**Kick-off: ratchet load binder for flatbed hauliers**

Our chain customers tie down machinery, steel and timber, and they want a ratchet load binder from us to go with the chain. A driver hooks it between two points of a slack tie-down chain, pulls the chain taut with the handle, and later lets it off under control.

**What it must do**
- Catch Grade 70 chain at any link, in both 5/16 in (8.7 mm wire) and 3/8 in (10 mm wire).
- Carry a working load of at least 4,700 lb (21 kN), the limit of the 5/16 in chain. Proof load is twice your rating; it must not break below three times.
- Take up at least 150 mm of slack.
- Reach its rated load with one hand, at most 450 N at 300 mm from the handle's pivot, without an extension bar. The handle may reach 380 mm.
- Survive a strong driver: 600 N on the handle's end must bend nothing.
- Work beside a load where the handle has only 40 degrees of swing.
- Tighten, release, and run freely by hand for quick adjustment. A gloved thumb selects these with at most 30 N, and the setting stays put.
- Hold its tension when the hand lets go. The driver must be able to tie the handle down with 3 mm wire.
- Stay in one piece: nothing to lose or unscrew at the roadside.

It lives outdoors in rain, road salt and grit, and gets grease now and then. Mass is at most 5.5 kg, since it is thrown up onto trailers all day.

**Business**

We plan 50,000 a year at a factory cost of 24 dollars or less. We have our own machining, presses, welding, heat treatment, paint line and drop hammers. Regular suppliers cover castings, wire and sheet parts, cold heading, plating, plastics, rubber and standard hardware.

---

**What the loads are**

The brief asks for 21 kN. I rate the binder at 24 kN (5,400 lb), because on 3/8 in chain the binder is the weaker member. Proof load is then 48 kN and the breaking load must pass 72 kN. The second load case is the handle: 600 N at its tip, 342 mm out, is 205 N·m.

**One turn, two threads**

A single screw with a swivel at the other end is the obvious turnbuckle. With a 5 mm lead it needs 30 turns for 150 mm. Doubling the lead to 10 mm on the same thread gives a lead angle of 9.3 degrees, against a friction angle of 8.8 degrees at a friction of 0.15, so the load would unwind it. Two screws of opposite hand in one barrel give 10 mm a turn, while each thread keeps a lead angle of 4.7 degrees and locks.

The thread is Tr22x5. Torque at 24 kN is 24,000 × 19.5 × tan(4.7° + 8.8°) = 112 N·m for both threads, or 375 N at 300 mm. The thread locks down to a friction of about 0.08. Below that, and on a shaking trailer, the tied handle is the second safeguard: with the pawl set to tighten, it blocks the barrel from unwinding. A slot of 18 × 4 mm near the handle's tip takes the wire.

**A barrel that can be closed behind its stops**

Neither screw may come out, so each needs a stop behind its thread. In a barrel bored from solid bar, that stop could only be fitted through an access hole. The bar would also weigh 2.2 kg and lose more than half as chips, which works against the cost target. Swaging a tube down at its ends is not among our processes, and has the same problem with the stops.

So the barrel is a seamless S355 tube with a separate S355 nut at each end. Each nut is run onto its screw, a stop ring is screwed onto the screw's M16 tip behind it, and only then is the nut laser welded to the tube. The ring is 25 mm across and 10 mm long. It is run up hard to the end of its thread, so that the thread takes the load, and a 4 × 24 mm grooved pin across ring and tip locks it. A 6 mm pin as the only stop would shear at about 25 kN, where a heave on the handle can put 73 kN on it. A lip on the tube centres the nut and backs the weld. The weld ring, 32.5 mm outside and 28 mm inside, has 214 mm²: 112 MPa at 24 kN and 224 MPa at proof, against a yield of 355 MPa.

Run in, each screw's 25 mm collar seats on solid metal outside the thread, and the tips stop 4 mm from the barrel's middle. Run out, the ring meets the nut after 85 mm. Total take-up is 170 mm. Least engagement is 21 mm, with the screws fully in.

**From screw to chain**

The screw's weakest section is the 16.3 mm relief behind the collar: 24,000 / 209 = 115 MPa. The eye works harder. As a plain ring of 16.5 mm bar, with a radius of 19.5 mm to the bar's middle, it sees 24,000 × 19.5 / π = 149 N·m, or 338 MPa as a straight bar. Its curvature raises this about 1.47 times on the inside, to 497 MPa. That calls for 42CrMo4, quenched and tempered. With 16 mm bar and a radius of 21 mm the straight-bar figure alone would be 400 MPa. At 50,000 a year dies pay, so screws and hooks are drop forged.

A closed link joins each hook to its screw and lets the hook swing both ways. It is 18 mm wide inside, 1.5 mm more than the eye's bar. It is bent from 13 mm bar through both eyes and butt welded, so nothing can be lost. Boron steel 23MnB4 welds soft and hardens afterwards together with hook and screw.

The hook's slot is 13 mm wide. A 10 mm wire enters edgewise, and the next link, lying crosswise, is at least 17.4 mm wide and cannot follow.

**A ratchet with three settings**

Two separate pawls would need two pins, and something to keep both from engaging at once. One V-shaped pawl with a tip on each arm does the job: one tip in tightens, the other releases, and midway both stand clear. The arm that is out of the gear serves as the thumb lever.

The gear has 14 teeth, 25.7 degrees apart. Eight would need 45 degrees and fail the swing limit. An even number also lets a cross pin leave through a tooth gap at both ends.

A sprung plunger bears on a cam at the pawl's back. On the cam's flank it presses the tip into the gear; in the middle hollow it holds neutral. The spring carries none of the driving load. The spring is stainless, since paint cannot protect it, and the plunger is case hardened and zinc plated.

The line from tooth to pawl pin passes about 27 mm from the barrel's axis, so the pin carries 112 / 0.027 = 4.1 kN at rated load and 7.6 kN with 600 N on the handle. Both cheeks of the handle must share this, so the pin is knurled tight in one cheek and riveted to the other.

**Driving the barrel**

The gear is pressed on 0.08 mm tight. Over its tolerance I estimate that the fit holds 80 to 230 N·m, and the low end is not enough. A 5 × 55 mm grooved pin crosses gear and barrel. Alone, it would see 205,000 / (2 × 19.6 × 18.1) = 290 MPa in shear. It passes 1.5 mm clear of the screws' tips.

**How the pieces are made**

- Handle: C45, drop forged with its parting in the plane of swing, which gives an I-section shank. Fork, bores and pocket are machined.
- Gear: 42CrMo4, forged with its teeth, so none are cut. The bore is ground after hardening.
- Pawl: 42CrMo4, investment cast. A forging would put its flash line where the plunger runs.
- Pawl pin and plunger: cold headed.
- Detent spring: coiled from stainless wire.
- Barrel and nuts: turned from tube.
- Stop rings: turned from 42CrMo4 bar, quenched and tempered, zinc plated.
- Bought: the three grooved pins.

**Order of assembly**

1. Close and weld each link through its hook and screw; quench and temper the three together.
2. Put spring, plunger and pawl into the handle, press in the pawl pin and rivet it.
3. Hold the gear in the fork and press the barrel through. The fork is one piece with 36.4 mm bores, so it cannot pass over a 70 mm gear later.
4. Turn the gear's hole two teeth off the handle's line, so that an anvil reaches it past the pawl. Drill the barrel through it and drive the pin.
5. Run on the nuts, screw on the stop rings, drill through ring and tip and drive the pins, set both screws equally far out, and weld.
6. Proof load, paint, grease.

**Check against the brief**

- Chain sizes: met, 13 mm slot for 10 mm wire.
- Working load: rated 24 kN. Weld, screw and eye hold this by the sums above, but at proof load the eye's inside reaches 994 MPa, past its yield (see the 600 N below); the ends of links and hooks bend in ways a line cannot settle, so this and the proof load are to be tested.
- Breaking load: to be tested. The weld should reach about 100 kN (214 mm² × 470 MPa).
- Take-up: met, 170 mm with both screws run fully out first.
- Hand force: 375 N at a friction of 0.15, and within 450 N up to about 0.19. The force is met as long as the threads are greased and the slack has first been taken up by hand; working with one hand alone is still open (see the holding pawl below).
- Handle reach: met, 342 mm.
- 600 N on the handle: not met by the sum for the eyes, and to be tested. The handle's shank is safe, at 85,000 / 1,240 = 69 MPa against a yield of about 300 MPa. The load pulls 44 kN at a friction of 0.15, but 56 kN at 0.10, which is above proof load. On their inside the eyes then see 497 × 56 / 24 = 1,160 MPa against a yield of about 900 MPa. Before release they need thicker bar, or a calculation with yielding and the neck's support that shows no lasting bend. Links and hooks see the same 56 kN and are to be tested at it. The pawl pin has a thin margin too: as a plain beam it sees about 310 MPa, against a yield of about 350 MPa, and is to be tested.
- Swing: met, about 29 degrees with play.
- Settings and thumb force: three held positions. I estimate 4 to 7 N greased and 27 N dry; to be tested.
- Holding tension: met by the lead angle; vibration to be tested. Tie wire: met, 4 mm slot.
- Captive pieces: met. If the driver heaves on at the end of the run-out while the chain keeps the screws from turning, one screw may stop first and take the full 205 N·m. That puts 205,000 / (9.75 × 0.187 + 10 × 0.10) = 73 kN on its stop ring. The tip's M16 thread sees 73,000 / 157 = 465 MPa, and at most 73,000 / 101 = 723 MPa beside the pin's hole, against a yield of about 900 MPa. The nut drags at the ring with 73,000 × 0.10 × 10 = 73 N·m, and at a friction of 0.19 with 44,000 × 0.19 × 10 = 84 N·m. The 4 mm pin, which shears at about 11 kN, holds 11,000 × 7.4 = 81 N·m, and the friction in the ring's loaded thread adds over 50 N·m in the second case. The ring presses on the nut's back at about 400 MPa, which may mark the S355 but cannot let the ring through.
- Salt and grit: to be tested.
- Mass: met, 5.0 kg.
- Cost: not costed. Pieces, welding and heat treatment must be priced at 50,000 a year, against the 24 dollars, before release.

Trade-offs I accept, except for the missing holding pawl:
- Closed, the binder measures about 650 mm between chain seats, which is long, and 170 mm of take-up is modest.
- A worn screw cannot be replaced.
- There is no holding pawl: until the chain pulls some 150 N, the other hand must steady the barrel. This I can't accept alone, as the brief says one hand: it stays open until the barrel gets some drag of its own or the buyer, still to be asked, allows two hands at the start.
- The detent depends on its grease.
- The pawl rocks on a soft rivet.
- Each link's butt weld is proven only by the proof load.

design.py (build123d, millimetres) builds the pieces and their assembly, and ends with product, the parts list, where each made piece names the folder of its shop programs. Its other words: bodies: what moves as one, the first standing still; joins: how the copies of a body hold; joints: a tree, each at 0 in the pose drawn; after: joints that move first; holds_by: the pair that keeps a setting, or hand, or load; lifted: off the floor for this move; stops: copies that meet at the end of a range; followers: pushed along until they touch; springs: their two ends; order: each copy with the way it comes from, and how far; show: about six seconds of the product at work; stands: false if it is held, hung or bolted down; set: formed after fitting; slack: loose by nature, but captive; yearly: how many are made in a year; spec: the ratings, loads, sizes and flows of such a product.

FILE: design.py
"""Ratchet load binder for 5/16 to 3/8 in chain, working load 24 kN."""
from math import atan, cos, pi, radians, sin, sqrt, tan

from build123d import *


HANDLE_DRAFT, GEAR_DRAFT, HOOK_DRAFT = 5, 5, 8

# Thread ISO 2904 Tr22x5 7H/7e, right-hand and left-hand, greased; at a lead angle of 4.7 degrees it locks itself
THREAD_D, LEAD, THREAD_ANGLE = 22, 5, 30
SCREW_ROOT_D, NUT_BORE_D, NUT_ROOT_D = 16.5, 17, 22.5
ROOT_W = 1.75  # width of the groove at its root, for pitch diameters of 19.3 on the screw and 19.7 in the nut

BARREL_D, BARREL_HALF, END_D, END_CHAMFER = 36, 135, 32.5, 1.5
TAPER_FROM, SEAM = 55, 88
TUBE_BORE, LIP_D, LIP_L, LIP_PLAY, SEAM_CHAMFER = 26, 28, 3, 0.1, 0.2  # the tube's lip centres the nut and backs the weld
NUT_FROM, NUT_TO, NUT_MOUTH_D, NUT_CHAMFER = 99, 128, 22.6, 1.5
PRESS, PRESS_LEAD = 0.08, 1  # interference and lead-in of the gear's seat

# Eye screws, measured from the middle of the eye
EYE_R, EYE_BAR = 19.5, 16.5
NECK_D, NECK_FROM, NECK_TO, NECK_STEP = 24, 32, 34, 3
NECK_ROOT_D, NECK_ROOT, NECK_BLEND = 11, 19, 6  # the neck's end inside the ring
COLLAR_D, COLLAR_FROM, COLLAR_RISE, SHOULDER = 25, 44, 4, 47  # the collar seats in the nut outside the thread
RELIEF_W, RELIEF_D, RELIEF_R, SCREW_L = 8, 16.3, 1.5, 171
DOG_D, DOG_L, CENTRE_D, CENTRE_DEPTH = 16, 11, 3.5, 3  # the tip, threaded M16 for the stop ring, and its centre hole
STOP_RING_D, STOP_RING_BORE, STOP_RING_L = 25, 16.2, 10  # flush with the tip's end: it meets the back of the nut
STOP_AT = SCREW_L - STOP_RING_L  # the ring's face toward the nut
STOP_PIN_D, STOP_PIN_L, STOP_PIN_AT = 4, 24, 165  # ISO 8740 grooved pin across ring and tip: it locks the ring
CLOSED = NUT_TO + SHOULDER  # middle of the barrel to the middle of an eye, collar seated
RUN_OUT = NUT_FROM - (CLOSED - STOP_AT)  # of each screw, from stop to stop: half the take-up
SCREW_START, NUT_START = LEAD - SCREW_L, NUT_FROM - LEAD / 2  # where the grooves begin

# Handle
REACH, HEAD_R, HEAD_W, HEAD_BORE = 342, 36, 33, 36.4
ROOT_H, TIP_H, TIP_R, EDGE_R = 51, 13.5, 5, 1.5
WAIST_FROM, WAIST_TO, WAIST_R, SHANK_W, TIP_W = 97, 160, 30, 13, 10
RAMP_FROM, RAMP_TO, RECESS_TO, WEB, FLANGE = 100, 131, 337, 5, 4.2
FORK_W, FORK_END = 14, 85
SLOT_AT, SLOT_L, SLOT_W = 320, 18, 4
PIVOT, SEAT_D, SEAT_DEPTH = 58, 26, 2.5
POCKET_D, POCKET_END, DRILL_POINT = 12, 115, 118  # wide enough for a drill that reaches through the whole fork
POCKET_TIP = POCKET_END + POCKET_D / 2 / tan(radians(DRILL_POINT / 2))

# Gear: pressed on the barrel, and keyed by a solid ISO 8740 grooved pin
TEETH, GEAR_R, GEAR_ROOT_R, GEAR_W, GEAR_BORE = 14, 35, 29, 13, 36.2
TOOTH_TIP, TOOTH_BASE, TOOTH_R = 4, 7.5, 0.8
CROSS_PIN_D, CROSS_PIN_L, PIN_CHAMFER = 5, 55, 0.3
PIN_TEETH = 2  # the pin lies so many teeth off the handle's line, where an anvil reaches the gear past the pawl

# Pawl, and the shoulder rivet that it rocks on: its knurl is tight in the near cheek, and its upset tail clamps the far one
PAWL_W, PAWL_CORNER_R, HUB_R, HUB_ANGLE = 12, 1.2, 11, 150
ROCK = 45  # from neutral to either drive position
ARM = [(-20, 10.4), (-30.7, 10.4), (-32.8, 14.4), (-29.8, 18.5), (-18, 18.5)]  # from the pivot, as it stands in a tooth gap
CAM = [(15.5, 56), (18.5, 35), (22, 15), (20, 0)]  # radius and angle of side hollow, curved flank, ridge and neutral hollow
RIVET_HEAD_D, RIVET_HEAD_H = 15, 4
PIVOT_HOLE, RIVET_D, TAIL_HOLE, TAIL_D = 10, 9.8, 8, 7.9
KNURL_D, KNURL_L, KNURL_LEAD = 10.1, 6.5, 1  # straight knurl under the head, and its lead-in
RIVET_RELIEF = 0.5  # under the head, so that the shoulder alone seats
RIVET_AT = HEAD_W / 2 - SEAT_DEPTH + RIVET_RELIEF  # from the middle of the fork to the head
RIVET_L = 2 * RIVET_AT - RIVET_RELIEF
RIVET_SHOULDER = RIVET_AT + FORK_W / 2  # from the head to the inside of the far cheek

# Detent
PLUNGER_D, PLUNGER_L, NOSE_D, NOSE_TAPER = 11.8, 34, 7.8, 5
CUP_D, CUP_DEPTH, CUP_R = 8, 5.5, 0.5  # the spring's seat in the plunger's back
PLUNGER_BACK = PLUNGER_L - NOSE_D / 2
CUP_FLOOR = PLUNGER_BACK - CUP_DEPTH
SPRING_D, SPRING_WIRE, SPRING_COILS, SPRING_FREE = 7.2, 0.6, 6, 22

# Links: wrapped through both eyes and butt welded soft; hook, link and screw are then quenched and tempered as one
LINK_BAR, LINK_R, LINK_STRAIGHT = 13, 15.5, 51
WELD_D, WELD_W = 14.5, 6

# Grab hooks: the slot takes 5/16 in and 3/8 in NACM Grade 70 chain
THROAT, THROAT_AT = 13, 43
FLARE, FLARE_R = [(10.8, 5), (20.5, 9.5)], 5  # radius and height of the mouth of the eye
HOOK_EYE_R, HOOK_HOLE, HOOK_EYE_T, HOOK_T = 20.5, 20, 13, 19
HOOK_EYE_ARC = [(0, 90), (3, 78), (6, 66), (9, 54), (12, 42), (15, 30)]  # x at the slot, angle on the eye's rim
SHANK = [(19, 21, 6.5, 13.5), (24, 26, 4.5, 15), (30, 31, 4.5, 17), (37, 36, 5, 18.5)]  # x at the slot, x and y at the back, thickness
BOWL = [33, 35, 36, 36.5, 36, 34, 31.5, 29, 27, 25]  # outer radius about the throat, at even steps of a half turn
POINT_L, POINT_W = 33, 9
PANEL = [(19.5, -38), (23, 10), (23.5, 55)]  # radius and angle along the panel sunk in both faces
PANEL_W, PANEL_DEPTH, PANEL_DRAFT = 11, 1, 45

DROOP = 4.8
LEFT_OUT, RIGHT_OUT = 545, 20  # degrees that each screw is backed out
LINK_POSES = [((-176.5, -42.5, 28.5), (102, 8, -79)), ((176, -39.5, 25.1), (93, 7, -89))]  # middle; roll, dip, heading
HOOK_POSES = [((-169.5, -81, 24.2), (4, 10.5, -66)), ((175, -77.5, 20.2), (-2.5, 9.5, -84))]


def polar(radius, angle):
    return Vector(radius * cos(radians(angle)), radius * sin(radians(angle)))


def thread_grooves(root_d, open_d, start, turns, left):
    """The thread's groove about Z, turn by turn, rising from the height start on +X."""
    mouth = ROOT_W + abs(open_d - root_d) * tan(radians(THREAD_ANGLE / 2))
    corners = [(root_d / 2, 0, -ROOT_W / 2), (open_d / 2, 0, -mouth / 2), (open_d / 2, 0, mouth / 2), (root_d / 2, 0, ROOT_W / 2)]
    turn = Solid.sweep(Face(Wire.make_polygon(corners)), Edge.make_helix(LEAD, LEAD, root_d / 2, lefthand=left), is_frenet=True)
    return [Pos(0, 0, start + k * LEAD) * turn for k in range(turns)]


def make_barrel():
    seat, lip, end = (GEAR_BORE + PRESS) / 2, (LIP_D - LIP_PLAY) / 2, SEAM + LIP_L - LIP_PLAY
    with BuildPart() as barrel:
        with BuildSketch(Plane.XZ):
            Polygon((TUBE_BORE / 2, 0), (seat, 0), (seat, GEAR_W / 2 - PRESS_LEAD), (BARREL_D / 2, GEAR_W / 2), (BARREL_D / 2, TAPER_FROM),
                    (END_D / 2, SEAM), (lip, SEAM), (lip, end), (TUBE_BORE / 2, end), align=None)
            mirror(about=Plane.XZ)
        revolve(axis=Axis.Z)
        Cylinder(CROSS_PIN_D / 2, 2 * BARREL_D, rotation=(0, 90, 0), mode=Mode.SUBTRACT)
    return barrel.part


def end_nut(left):
    """Origin at the middle of the barrel."""
    with BuildPart() as nut:
        with BuildSketch(Plane.XZ):
            r, bore, core = END_D / 2, TUBE_BORE / 2, NUT_BORE_D / 2
            Polygon((r, SEAM), (r, BARREL_HALF - END_CHAMFER), (r - END_CHAMFER, BARREL_HALF), (bore, BARREL_HALF),
                    (bore, NUT_TO), (NUT_MOUTH_D / 2, NUT_TO), (core, NUT_TO - NUT_CHAMFER), (core, NUT_FROM), (bore, NUT_FROM),
                    (bore, SEAM + LIP_L), (LIP_D / 2, SEAM + LIP_L), (LIP_D / 2, SEAM + SEAM_CHAMFER), (LIP_D / 2 + SEAM_CHAMFER, SEAM), align=None)
        revolve(axis=Axis.Z)
        for groove in thread_grooves(NUT_ROOT_D, NUT_BORE_D - 1, NUT_START, (NUT_TO - NUT_FROM) // LEAD + 2, left):
            add(groove, mode=Mode.SUBTRACT)
    return nut.part


def make_left_nut():
    return end_nut(left=True)


def make_right_nut():
    return end_nut(left=False)


def eye_forging(length):
    """An eye on a plain shank, parted on XZ."""
    with BuildPart() as forging:
        with BuildSketch(Plane.XZ):
            with BuildLine():
                shank = Polyline((NECK_ROOT_D / 2, -NECK_ROOT), (0, -NECK_ROOT), (0, -length), (NECK_D / 2, -length), (NECK_D / 2, -NECK_FROM))
                TangentArc(shank @ 1, shank @ 0, tangent=(0, 1))
            make_face()
        revolve(axis=Axis.Z)
        Torus(EYE_R, EYE_BAR / 2, rotation=(90, 0, 90))
        fillet(forging.edges().filter_by(GeomType.BSPLINE), NECK_BLEND)
    return forging.part


def eye_screw(left):
    with BuildPart() as screw:
        add(eye_forging(NECK_TO))
        with BuildSketch(Plane.XZ) as shank:
            r, relief_end = THREAD_D / 2, SHOULDER + RELIEF_W
            Polygon((0, -NECK_TO), (0, CENTRE_DEPTH - SCREW_L), (CENTRE_D / 2, -SCREW_L), (DOG_D / 2, -SCREW_L), (DOG_D / 2, DOG_L - SCREW_L),
                    (r, DOG_L + r - DOG_D / 2 - SCREW_L), (r, -relief_end), (RELIEF_D / 2, -relief_end), (RELIEF_D / 2, -SHOULDER),
                    (COLLAR_D / 2, -SHOULDER), (COLLAR_D / 2, -COLLAR_FROM), (r, COLLAR_RISE - COLLAR_FROM),
                    (r, -NECK_TO - NECK_STEP), (NECK_D / 2, -NECK_TO), align=None)
            fillet([v for v in shank.vertices() if abs(v.X - RELIEF_D / 2) < 0.01], RELIEF_R)
        revolve(axis=Axis.Z)
        for groove in thread_grooves(SCREW_ROOT_D, THREAD_D + 1, SCREW_START, (-SCREW_START - relief_end) // LEAD + 1, left):
            add(groove, mode=Mode.SUBTRACT)
        with Locations((0, 0, -STOP_PIN_AT)):
            Cylinder(STOP_PIN_D / 2, THREAD_D, rotation=(0, 90, 0), mode=Mode.SUBTRACT)
    return screw.part


def make_left_eye_screw():
    return eye_screw(left=True)


def make_right_eye_screw():
    return eye_screw(left=False)


def half_height(x):
    """Of the handle's tapered shank, at the parting."""
    return (ROOT_H + (TIP_H - ROOT_H) * x / REACH) / 2


def handle_forging():
    """The handle before it is machined, parted on XY."""
    with BuildPart() as recess:
        with BuildSketch(Plane.XY.offset(WEB / 2)):
            near, far = (half_height(x) - FLANGE for x in (FORK_END, RECESS_TO))
            Polygon((FORK_END, -near), (RECESS_TO, -far), (RECESS_TO, far), (FORK_END, near), align=None)
        extrude(amount=(HEAD_W - WEB) / 2)
        draft(recess.faces() - recess.faces().filter_by(Axis.Z), Plane.XY.offset(WEB / 2), -HANDLE_DRAFT)
        split(bisect_by=Plane((RAMP_TO, 0, WEB / 2), z_dir=((HEAD_W - WEB) / 2, 0, RAMP_TO - RAMP_FROM)))
        fillet(recess.edges() - recess.edges().group_by(Axis.Z)[-1], EDGE_R)
    with BuildPart() as forging:
        with BuildSketch() as outline:
            Circle(HEAD_R)
            Polygon((0, -ROOT_H / 2), (REACH, -TIP_H / 2), (REACH, TIP_H / 2), (0, ROOT_H / 2), align=None)
            fillet(outline.vertices().filter_by_position(Axis.X, 1, REACH), TIP_R)
        extrude(amount=HEAD_W / 2)
        draft(forging.faces() - forging.faces().filter_by(Axis.Z), Plane.XY, HANDLE_DRAFT)
        with BuildSketch(Plane.XZ) as waist:
            Polygon((FORK_END, HEAD_W / 2), (WAIST_FROM, HEAD_W / 2), (WAIST_TO, SHANK_W / 2), (REACH + 1, TIP_W / 2),
                    (REACH + 1, HEAD_W), (FORK_END, HEAD_W), align=None)
            fillet(waist.vertices().filter_by_position(Axis.X, WAIST_FROM, WAIST_TO), WAIST_R)
        extrude(amount=HEAD_R, both=True, mode=Mode.SUBTRACT)
        flanks = forging.faces().filter_by(lambda face: abs(face.normal_at().Z) < 0.5)
        fillet(flanks.edges().filter_by(lambda edge: edge.bounding_box().min.Z > 1), EDGE_R)
        add(recess.part, mode=Mode.SUBTRACT)
        with Locations((PIVOT, 0, (HEAD_W - SEAT_DEPTH) / 2)):
            Cone(SEAT_D / 2 - 1, SEAT_D / 2, SEAT_DEPTH, mode=Mode.SUBTRACT)
        mirror(about=Plane.XY)
    return forging.part


def make_handle():
    with BuildPart() as handle:
        add(handle_forging())
        with BuildSketch(Plane.XZ):
            SlotOverall(2 * FORK_END, FORK_W)
        extrude(amount=HEAD_R + 1, both=True, mode=Mode.SUBTRACT)
        with BuildSketch():
            Circle(HEAD_BORE / 2)
            with Locations((PIVOT, 0)):
                Circle(TAIL_HOLE / 2)
            with Locations((SLOT_AT, 0)):
                SlotOverall(SLOT_L, SLOT_W)
        extrude(amount=HEAD_W, both=True, mode=Mode.SUBTRACT)
        with BuildSketch(), Locations((PIVOT, 0)):
            Circle(PIVOT_HOLE / 2)
        extrude(amount=HEAD_W, mode=Mode.SUBTRACT)
        with BuildSketch():  # the detent's pocket
            Polygon((PIVOT, 0), (POCKET_TIP, 0), (POCKET_END, POCKET_D / 2), (PIVOT, POCKET_D / 2), align=None)
        revolve(axis=Axis.X, mode=Mode.SUBTRACT)
    return handle.part


def gear_forging():
    """The gear before it is pierced, parted on XY."""
    with BuildPart() as forging:
        with BuildSketch() as outline:
            Circle(GEAR_ROOT_R)
            foot = sqrt(GEAR_ROOT_R**2 - (TOOTH_BASE / 2) ** 2)
            with PolarLocations(0, TEETH, 180 / TEETH):
                Polygon((foot, -TOOTH_BASE / 2), (GEAR_R, -TOOTH_TIP / 2), (GEAR_R, TOOTH_TIP / 2), (foot, TOOTH_BASE / 2), align=None)
            fillet([v for v in outline.vertices() if abs(v.Y) > 1], TOOTH_R)
        extrude(amount=GEAR_W / 2)
        draft(forging.faces() - forging.faces().filter_by(Axis.Z), Plane.XY, GEAR_DRAFT)
        mirror(about=Plane.XY)
    return forging.part


def make_gear():
    with BuildPart() as gear:
        add(gear_forging())
        Hole(GEAR_BORE / 2)
        Cylinder(CROSS_PIN_D / 2, 2 * GEAR_R, rotation=(0, 90, 0), mode=Mode.SUBTRACT)
    return gear.part


def pawl_casting():
    """In neutral, the cam toward +X."""
    with BuildPart() as casting:
        with BuildSketch() as outline:
            arm = [polar(HUB_R, HUB_ANGLE), *(Vector(p).rotate(Axis.Z, -ROCK) for p in ARM)]
            hollow, flank, ridge, neutral = (polar(*p) for p in CAM)
            with BuildLine():
                TangentArc((-HUB_R, 0), arm[0], tangent=(0, 1))
                Polyline(*arm, hollow)
                ThreePointArc(hollow, flank, ridge)
                Line(ridge, neutral)
                mirror(about=Plane.XZ)
            make_face()
            fillet([v for v in outline.vertices() if v.X > 0 or abs(v.Y) > 1], PAWL_CORNER_R)
        extrude(amount=PAWL_W / 2, both=True)
    return casting.part


def make_pawl():
    with BuildPart() as pawl:
        add(pawl_casting())
        Hole(PIVOT_HOLE / 2)
    return pawl.part


def rivet_head():
    with BuildPart() as head:
        with BuildSketch(Plane.XZ):
            with BuildLine():
                Polyline((0, RIVET_HEAD_H), (0, 0), (RIVET_HEAD_D / 2, 0))
                TangentArc((0, RIVET_HEAD_H), (RIVET_HEAD_D / 2, 0), tangent=(1, 0))
            make_face()
        revolve(axis=Axis.Z)
    return head.part


def rivet_blank(length):
    """Origin under the head."""
    # The knurl's crests, 0.2 oversize to grip in a drilled hole, are left off
    with BuildPart() as blank:
        add(rivet_head())
        with Locations((0, 0, -KNURL_L)):
            Cone(RIVET_D / 2, KNURL_D / 2, KNURL_LEAD, align=(Align.CENTER, Align.CENTER, Align.MAX))
        for d, reach in ((KNURL_D, KNURL_L), (RIVET_D, RIVET_SHOULDER), (TAIL_D, length)):
            Cylinder(d / 2, reach, align=(Align.CENTER, Align.CENTER, Align.MAX))
    return blank.part


def make_rivet():
    with BuildPart() as rivet:
        add(rivet_blank(RIVET_L))
        mirror(rivet_head(), about=Plane.XY.offset(-RIVET_L / 2))
    return rivet.part


def grooved_pin(d, length):
    # The lips of its three grooves, 0.25 oversize to grip in a drilled hole, are left off
    with BuildPart() as pin:
        Cylinder(d / 2, length, rotation=(0, 90, 0))
        chamfer(pin.edges().filter_by(GeomType.CIRCLE), PIN_CHAMFER)
    return pin.part


def make_cross_pin():
    return grooved_pin(CROSS_PIN_D, CROSS_PIN_L)


def make_stop_pin():
    return grooved_pin(STOP_PIN_D, STOP_PIN_L)


def make_stop_ring():
    """Origin in the face that meets the nut."""
    # Its M16 thread is left off, and the bore is drawn just clear of the tip
    with BuildPart() as ring:
        Cylinder(STOP_RING_D / 2, STOP_RING_L, align=(Align.CENTER, Align.CENTER, Align.MAX))
        Hole(STOP_RING_BORE / 2)
        with Locations((0, 0, STOP_AT - STOP_PIN_AT)):
            Cylinder(STOP_PIN_D / 2, 2 * STOP_RING_D, rotation=(0, 90, 0), mode=Mode.SUBTRACT)
    return ring.part


def make_plunger():
    """Origin at the middle of its ball nose."""
    with BuildPart() as plunger:
        with BuildSketch(Plane.XZ):
            with BuildLine():
                body = Polyline((NOSE_D / 2, 0), (PLUNGER_D / 2, NOSE_TAPER), (PLUNGER_D / 2, PLUNGER_BACK), (0, PLUNGER_BACK), (0, -NOSE_D / 2))
                TangentArc(body @ 1, body @ 0, tangent=(1, 0))
            make_face()
        revolve(axis=Axis.Z)
        with Locations((0, 0, PLUNGER_BACK)):
            Hole(CUP_D / 2, CUP_DEPTH)
        fillet(plunger.edges().filter_by(GeomType.CIRCLE).group_by(Axis.Z)[-2], CUP_R)
    return plunger.part


# The plunger's nose bears on the cam's curved flank, and the spring stands between its cup and the pocket's cone
FLANK = Edge.make_three_point_arc(*(polar(radius, angle - ROCK) for radius, angle in CAM[:3]))
NOSE_AT = PIVOT + FLANK.arc_center.X + sqrt((FLANK.radius + NOSE_D / 2) ** 2 - FLANK.arc_center.Y**2)
SPRING_AT = NOSE_AT + CUP_FLOOR
SPRING_L = POCKET_TIP - SPRING_D / 2 / tan(radians(DRILL_POINT / 2)) - SPRING_AT


def make_spring():
    with BuildPart() as spring:
        with BuildSketch():
            Circle(SPRING_D / 2)
            Circle(SPRING_D / 2 - SPRING_WIRE, mode=Mode.SUBTRACT)
        extrude(amount=SPRING_L)
    return spring.part


def make_link():
    with BuildPart() as link:
        with BuildSketch(mode=Mode.PRIVATE) as oval:
            SlotCenterToCenter(LINK_STRAIGHT, 2 * LINK_R)
        with BuildSketch(Plane.YZ.offset(LINK_STRAIGHT / 2)), Locations((LINK_R, 0)):
            Circle(LINK_BAR / 2)
        sweep(path=oval.sketch.wire())
        with BuildSketch():  # the ridge of the butt weld
            with BuildLine():
                ends = [(x, LINK_R + LINK_BAR / 2 - 0.5) for x in (-WELD_W / 2, WELD_W / 2)]
                ThreePointArc(ends[0], (0, LINK_R + WELD_D / 2), ends[1])
                Line(ends)
            make_face()
        revolve(axis=Axis((0, LINK_R, 0), (1, 0, 0)))
    return link.part


def hook_section(inner, outer, thickness):
    """The forged section between two points of the parting: drafted flanks, well-rounded corners."""
    across = Vector(outer) - Vector(inner)
    with BuildSketch(Plane((Vector(inner) + Vector(outer)) / 2, across, across.cross(Vector(0, 0, 1)))) as section:
        Trapezoid(across.length, thickness / 2, 90 - HOOK_DRAFT, align=(Align.CENTER, Align.MIN))
        fillet(section.vertices().group_by(Axis.Y)[-1], 0.4 * thickness)
        mirror(about=Plane.XZ)
    return section.sketch.face()

def make_hook():
    """Origin in the eye, the slot along X."""
    throat = Vector(THROAT_AT, -HOOK_EYE_R - THROAT / 2)
    point = throat - (POINT_L, (THROAT + POINT_W) / 2)
    angles = [90 - 180 * k / (len(BOWL) - 1) for k in range(len(BOWL))]
    eye = [hook_section((inner, -HOOK_EYE_R), polar(HOOK_EYE_R, a), HOOK_EYE_T) for inner, a in HOOK_EYE_ARC]
    shank = [hook_section((inner, -HOOK_EYE_R), (x, y), thickness) for inner, x, y, thickness in SHANK]
    bowl = [hook_section(throat + polar(THROAT / 2, a), throat + polar(radius, a), HOOK_T) for radius, a in zip(BOWL, angles)]
    tip = hook_section(point + (0, POINT_W / 2), point - (0, POINT_W / 2), POINT_W)
    with BuildPart() as panel:
        with BuildSketch(Plane.XY.offset(HOOK_T / 2 + PANEL_DEPTH)):
            with BuildLine(mode=Mode.PRIVATE):
                path = ThreePointArc([throat + polar(*p) for p in PANEL])
            SlotArc(path, PANEL_W + 2 * PANEL_DEPTH)
        extrude(amount=2 * PANEL_DEPTH, dir=(0, 0, -1), taper=PANEL_DRAFT)
        mirror(about=Plane.XY)
    with BuildPart() as hook:
        loft([*eye, *shank, *bowl])
        loft([bowl[-1], tip])
        for end, middle in ((eye[0], Vector()), (tip, point)):
            revolve(end.split(Plane(middle, z_dir=(0, 1, 0))), Axis(middle, (0, 0, 1)), 180)
        with BuildSketch(Plane.XZ) as bell:  # the eye's hole, flared to both faces
            Polygon((0, 0), (HOOK_HOLE / 2, 0), *FLARE, (0, HOOK_T), align=None)
            fillet(bell.vertices().sort_by(Axis.Y)[2], FLARE_R)
            mirror(about=Plane.XZ)
        revolve(axis=Axis.Z, mode=Mode.SUBTRACT)
        add(panel.part, mode=Mode.SUBTRACT)
    return hook.part


# Places: Z of the barrel's frame points to the left-hand screw
AXIS_Z = HEAD_R - FORK_W / 2 * tan(radians(HANDLE_DRAFT))
BARREL_AT = Plane((0, 0, AXIS_Z), (0, -1, 0), (-1, 0, 0)).location * Rot(0, 0, -DROOP)
GEAR_AT = BARREL_AT * Rot(0, 0, -PIN_TEETH * 360 / TEETH)
LEFT_AT = BARREL_AT * Pos(0, 0, CLOSED + LEFT_OUT / 360 * LEAD) * Rot(0, 0, -LEFT_OUT)
RIGHT_AT = BARREL_AT * Rot(180, 0, 0) * Pos(0, 0, CLOSED + RIGHT_OUT / 360 * LEAD) * Rot(0, 0, RIGHT_OUT)
LINKS_AT, HOOKS_AT = ([Location(*pose, Extrinsic.XYZ) for pose in poses] for poses in (LINK_POSES, HOOK_POSES))

if __name__ == "__main__":
    stop_ring, stop_pin, link, hook = make_stop_ring(), make_stop_pin(), make_link(), make_hook()
    assembly = Compound(children=[
        GEAR_AT * make_barrel(),  # Barrel-1
        BARREL_AT * make_left_nut(),  # Left nut-1
        BARREL_AT * Rot(180, 0, 0) * make_right_nut(),  # Right nut-1
        GEAR_AT * make_gear(),  # Ratchet gear-1
        GEAR_AT * make_cross_pin(),  # Gear pin-1
        BARREL_AT * make_handle(),  # Handle-1
        BARREL_AT * Location((PIVOT, 0, 0), -ROCK) * make_pawl(),  # Pawl-1
        BARREL_AT * Location((PIVOT, 0, RIVET_AT)) * make_rivet(),  # Pawl pin-1
        BARREL_AT * Location((NOSE_AT, 0, 0), (0, 90, 0)) * make_plunger(),  # Detent plunger-1
        BARREL_AT * Location((SPRING_AT, 0, 0), (0, 90, 0)) * make_spring(),  # Detent spring-1
        LEFT_AT * make_left_eye_screw(),  # Left eye screw-1
        RIGHT_AT * make_right_eye_screw(),  # Right eye screw-1
        *[place * Pos(0, 0, -STOP_AT) * stop_ring for place in (LEFT_AT, RIGHT_AT)],  # Stop ring
        *[place * Pos(0, 0, -STOP_PIN_AT) * stop_pin for place in (LEFT_AT, RIGHT_AT)],  # Stop pin
        *[place * link for place in LINKS_AT],  # Link
        *[place * hook for place in HOOKS_AT],  # Grab hook
    ])


def at(place, *point):
    return list((place * Pos(*point)).position)


def way(place, *direction):
    return list((place * Pos(*direction)).position - place.position)


def end_steps(side, number, eye, out):
    """The link joins hook and screw; the nut is run on and the stop ring screwed and pinned behind it; then the nut is welded to the tube."""
    # The link's bar is bent shut through both eyes and welded there
    steps = [{"put": [f"Link-{number}"]},
             *[{"put": [copy], "along": f"Link-{number}"} for copy in (f"Grab hook-{number}", f"{side} eye screw-1")],
             {"put": [f"{side} nut-1"], "from": [-out, 0, 0], "travel": 135, "lead": out * LEAD, "at": at(eye, 0, 0, 0)},
             {"put": [f"Stop ring-{number}"], "from": [-out, 0, 0], "travel": 30, "lead": 2, "at": at(eye, 0, 0, 0)},
             {"put": [f"Stop pin-{number}"], "from": way(eye, 1, 0, 0), "travel": 30}]
    return [{"group": f"{side} end", "steps": steps}, {"put": [f"@{side} end"], "from": [out, 0, 0], "travel": 100}]


def turned(angle):
    """The barrel turned by this angle between the two still screws, the handle down."""
    return {"barrel": angle, "right screw": -angle, "handle": -angle}


def stroke(angle):
    """The handle is raised while the pawl clicks over the teeth, then pushed down to turn the barrel."""
    clicks = [{"move": {"handle": k * TOOTH + swing - angle, "pawl": lift}, "seconds": 0.06, "steady": True}
              for k in range(CLICKS) for swing, lift in ((TOOTH / 2, PAWL_LIFT), (TOOTH, PAWL_LIFT), (TOOTH, 0))]
    return [*clicks, {"move": turned(angle - CLICKS * TOOTH), "seconds": 0.5}]


SPIN, CLICKS, TOOTH, PAWL_LIFT = 12 * 360, 3, 360 / TEETH, 14  # run-out by hand; teeth a stroke; degrees a tooth; pawl on a tooth's tip
AXIS, GRIP = [-1, 0, 0], way(BARREL_AT, 1, 0, 0)
WORKING_LOAD, FRICTION, PITCH_D = 24000, 0.15, THREAD_D - LEAD / 2
TORQUE = WORKING_LOAD * PITCH_D * tan(atan(LEAD / pi / PITCH_D) + atan(FRICTION / cos(radians(THREAD_ANGLE / 2))))  # N mm, both threads
FULL_OUT = 360 * RUN_OUT / LEAD
RED = "#c81418 paint"
product = {
    "name": "Ratchet load binder",
    "yearly": 50000,
    "pieces": {
        "Barrel": {"folder": "barrel", "material": "structural steel S355", "finish": RED},
        "Left nut": {"folder": "left_nut", "material": "structural steel S355", "finish": RED},
        "Right nut": {"folder": "right_nut", "material": "structural steel S355", "finish": RED},
        "Ratchet gear": {"folder": "gear", "material": "alloy steel 42CrMo4", "finish": RED},
        "Gear pin": {"bought": "grooved pin ISO 8740 5 x 55", "material": "steel", "finish": "zinc steel", "grams": 8},
        "Handle": {"folder": "handle", "material": "steel C45", "finish": RED},
        "Pawl": {"folder": "pawl", "material": "alloy steel 42CrMo4", "finish": RED},
        "Pawl pin": {"folder": "rivet", "material": "cold-heading steel C10C", "finish": RED, "set": True},
        "Detent plunger": {"folder": "plunger", "material": "case-hardening steel 16MnCr5", "finish": "zinc steel"},
        "Detent spring": {"folder": "spring", "material": "stainless steel 304", "finish": "stainless steel"},
        "Left eye screw": {"folder": "left_eye_screw", "material": "alloy steel 42CrMo4", "finish": RED},
        "Right eye screw": {"folder": "right_eye_screw", "material": "alloy steel 42CrMo4", "finish": RED},
        "Stop ring": {"folder": "stop_ring", "material": "alloy steel 42CrMo4", "finish": "zinc steel"},
        "Stop pin": {"bought": "grooved pin ISO 8740 4 x 24", "material": "steel", "finish": "zinc steel", "grams": 2},
        "Link": {"folder": "link", "material": "bolt steel 23MnB4", "finish": RED},
        "Grab hook": {"folder": "hook", "material": "alloy steel 42CrMo4", "finish": RED},
    },
    "bodies": {
        "left screw": ["Left eye screw-1", "Stop ring-1", "Stop pin-1"],
        "barrel": ["Barrel-1", "Left nut-1", "Right nut-1", "Ratchet gear-1", "Gear pin-1"],
        "right screw": ["Right eye screw-1", "Stop ring-2", "Stop pin-2"],
        "handle": ["Handle-1", "Pawl pin-1", "Detent spring-1"],
        "pawl": ["Pawl-1"],
        "plunger": ["Detent plunger-1"],
        "left link": ["Link-1"], "left hook": ["Grab hook-1"],
        "right link": ["Link-2"], "right hook": ["Grab hook-2"],
    },
    # The resistance butt weld of each link joins it to itself and has no pair here
    "joins": [
        ["Ratchet gear-1", "Barrel-1", "press"], ["Gear pin-1", "Ratchet gear-1", "press"], ["Gear pin-1", "Barrel-1", "press"],
        ["Stop pin-1", "Left eye screw-1", "press"], ["Stop pin-2", "Right eye screw-1", "press"],
        ["Stop pin-1", "Stop ring-1", "press"], ["Stop pin-2", "Stop ring-2", "press"],
        ["Pawl pin-1", "Handle-1", "press"], ["Pawl pin-1", "Handle-1", "stake"],
        ["Left nut-1", "Barrel-1", "weld"], ["Right nut-1", "Barrel-1", "weld"],  # by laser, all round and down into the lip
    ],
    "joints": [
        # In use the hooked chain keeps both screws from turning, so the barrel works both threads at once
        {"name": "barrel", "type": "screw", "on": "left screw", "moves": "barrel", "at": at(BARREL_AT, 0, 0, NUT_TO), "axis": AXIS,
         "pitch": -LEAD, "range": [-LEFT_OUT, FULL_OUT - LEFT_OUT], "lifted": True},
        {"name": "right screw", "type": "screw", "on": "barrel", "moves": "right screw", "at": at(BARREL_AT, 0, 0, -NUT_TO), "axis": AXIS,
         "pitch": LEAD, "range": [RIGHT_OUT - FULL_OUT, RIGHT_OUT], "lifted": True},
        # Free in neutral only; with the pawl in, it drives the barrel one way and clicks back the other
        {"name": "handle", "type": "hinge", "on": "barrel", "moves": "handle", "at": at(BARREL_AT, 0, 0, 0), "axis": AXIS, "after": {"pawl": ROCK},
         "holds_by": "hand", "lifted": True},
        {"name": "pawl", "type": "hinge", "on": "handle", "moves": "pawl", "at": at(BARREL_AT, PIVOT, 0, 0), "axis": AXIS, "range": [0, 2 * ROCK],
         "holds_by": ["Detent plunger-1", "Pawl-1"]},
        {"name": "plunger", "type": "slide", "on": "handle", "moves": "plunger", "at": at(BARREL_AT, SPRING_AT, 0, 0), "axis": GRIP, "range": [0, 5]},
        # Links and hooks also slide about in each other's eyes
        *[{"name": f"{side} link", "type": "ball", "on": f"{side} screw", "moves": f"{side} link",
           "at": at(eye, 0, 0, 0), "axis": way(eye, 0, 1, 0), "slack": True} for side, eye in (("left", LEFT_AT), ("right", RIGHT_AT))],
        *[{"name": f"{side} hook", "type": "ball", "on": f"{side} link", "moves": f"{side} hook",
           "at": at(eye, 0, 0, 0), "axis": way(eye, 0, 0, 1), "slack": True} for side, eye in zip(("left", "right"), HOOKS_AT)],
    ],
    "stops": [{"joint": "barrel", "at": -LEFT_OUT, "between": ["Left nut-1", "Left eye screw-1"]},
              {"joint": "barrel", "at": FULL_OUT - LEFT_OUT, "between": ["Left nut-1", "Stop ring-1"]},
              {"joint": "right screw", "at": RIGHT_OUT, "between": ["Right eye screw-1", "Right nut-1"]},
              {"joint": "right screw", "at": RIGHT_OUT - FULL_OUT, "between": ["Stop ring-2", "Right nut-1"]},
              *[{"joint": "pawl", "at": angle, "between": ["Pawl-1", "Ratchet gear-1"]} for angle in (0, 2 * ROCK)]],
    "followers": [{"joint": "plunger", "between": ["Detent plunger-1", "Pawl-1"], "toward": -1}],
    "springs": [{"copy": "Detent spring-1", "from": ["handle", at(BARREL_AT, SPRING_AT + SPRING_L, 0, 0)], "to": ["plunger", at(BARREL_AT, SPRING_AT, 0, 0)]}],
    "order": [
        {"put": ["Handle-1"]},
        *[{"put": [copy], "from": way(BARREL_AT, -1, 0, 0), "travel": 170} for copy in ("Detent spring-1", "Detent plunger-1", "Pawl-1")],
        {"put": ["Pawl pin-1"], "from": AXIS, "travel": 50},
        {"put": ["Ratchet gear-1"], "from": way(BARREL_AT, *polar(-1, -180 / TEETH)), "travel": 90},
        # The gear lies flat on the far cheek and the cheek on a ring anvil, so the press only squeezes solid steel
        {"put": ["Barrel-1"], "from": AXIS, "travel": 170},
        {"put": ["Gear pin-1"], "from": way(GEAR_AT, -1, 0, 0), "travel": 70},
        # Both ends are started in the barrel together
        *end_steps("Left", 1, LEFT_AT, -1),
        *end_steps("Right", 2, RIGHT_AT, 1),
    ],
    "show": [
        {"move": {"left link.turn": 101, "left hook.turn": 19, "right link.turn": -89, "right hook.turn": 27, "pawl": ROCK}, "seconds": 1},
        {"move": turned(SPIN), "seconds": 2},
        {"move": {"pawl": 0}, "seconds": 0.3},
        *[step for k in range(3) for step in stroke(SPIN - k * CLICKS * TOOTH)],
    ],
    "stands": False,
    "spec": {
        "grams": 5030,
        # What the handle puts out is the barrel's torque, through pawl, gear and pin, at the working load
        "work": [{"drive": "handle", "by": "arm", "out": "handle", "travel": 360, "newtons": TORQUE}],
        "loads": [{"on": "Right eye screw-1", "newtons": WORKING_LOAD, "way": [1, 0, 0], "at": at(RIGHT_AT, 0, 0, EYE_R - EYE_BAR / 2)},
                  {"joint": "handle", "newtons": 600}],
    },
}
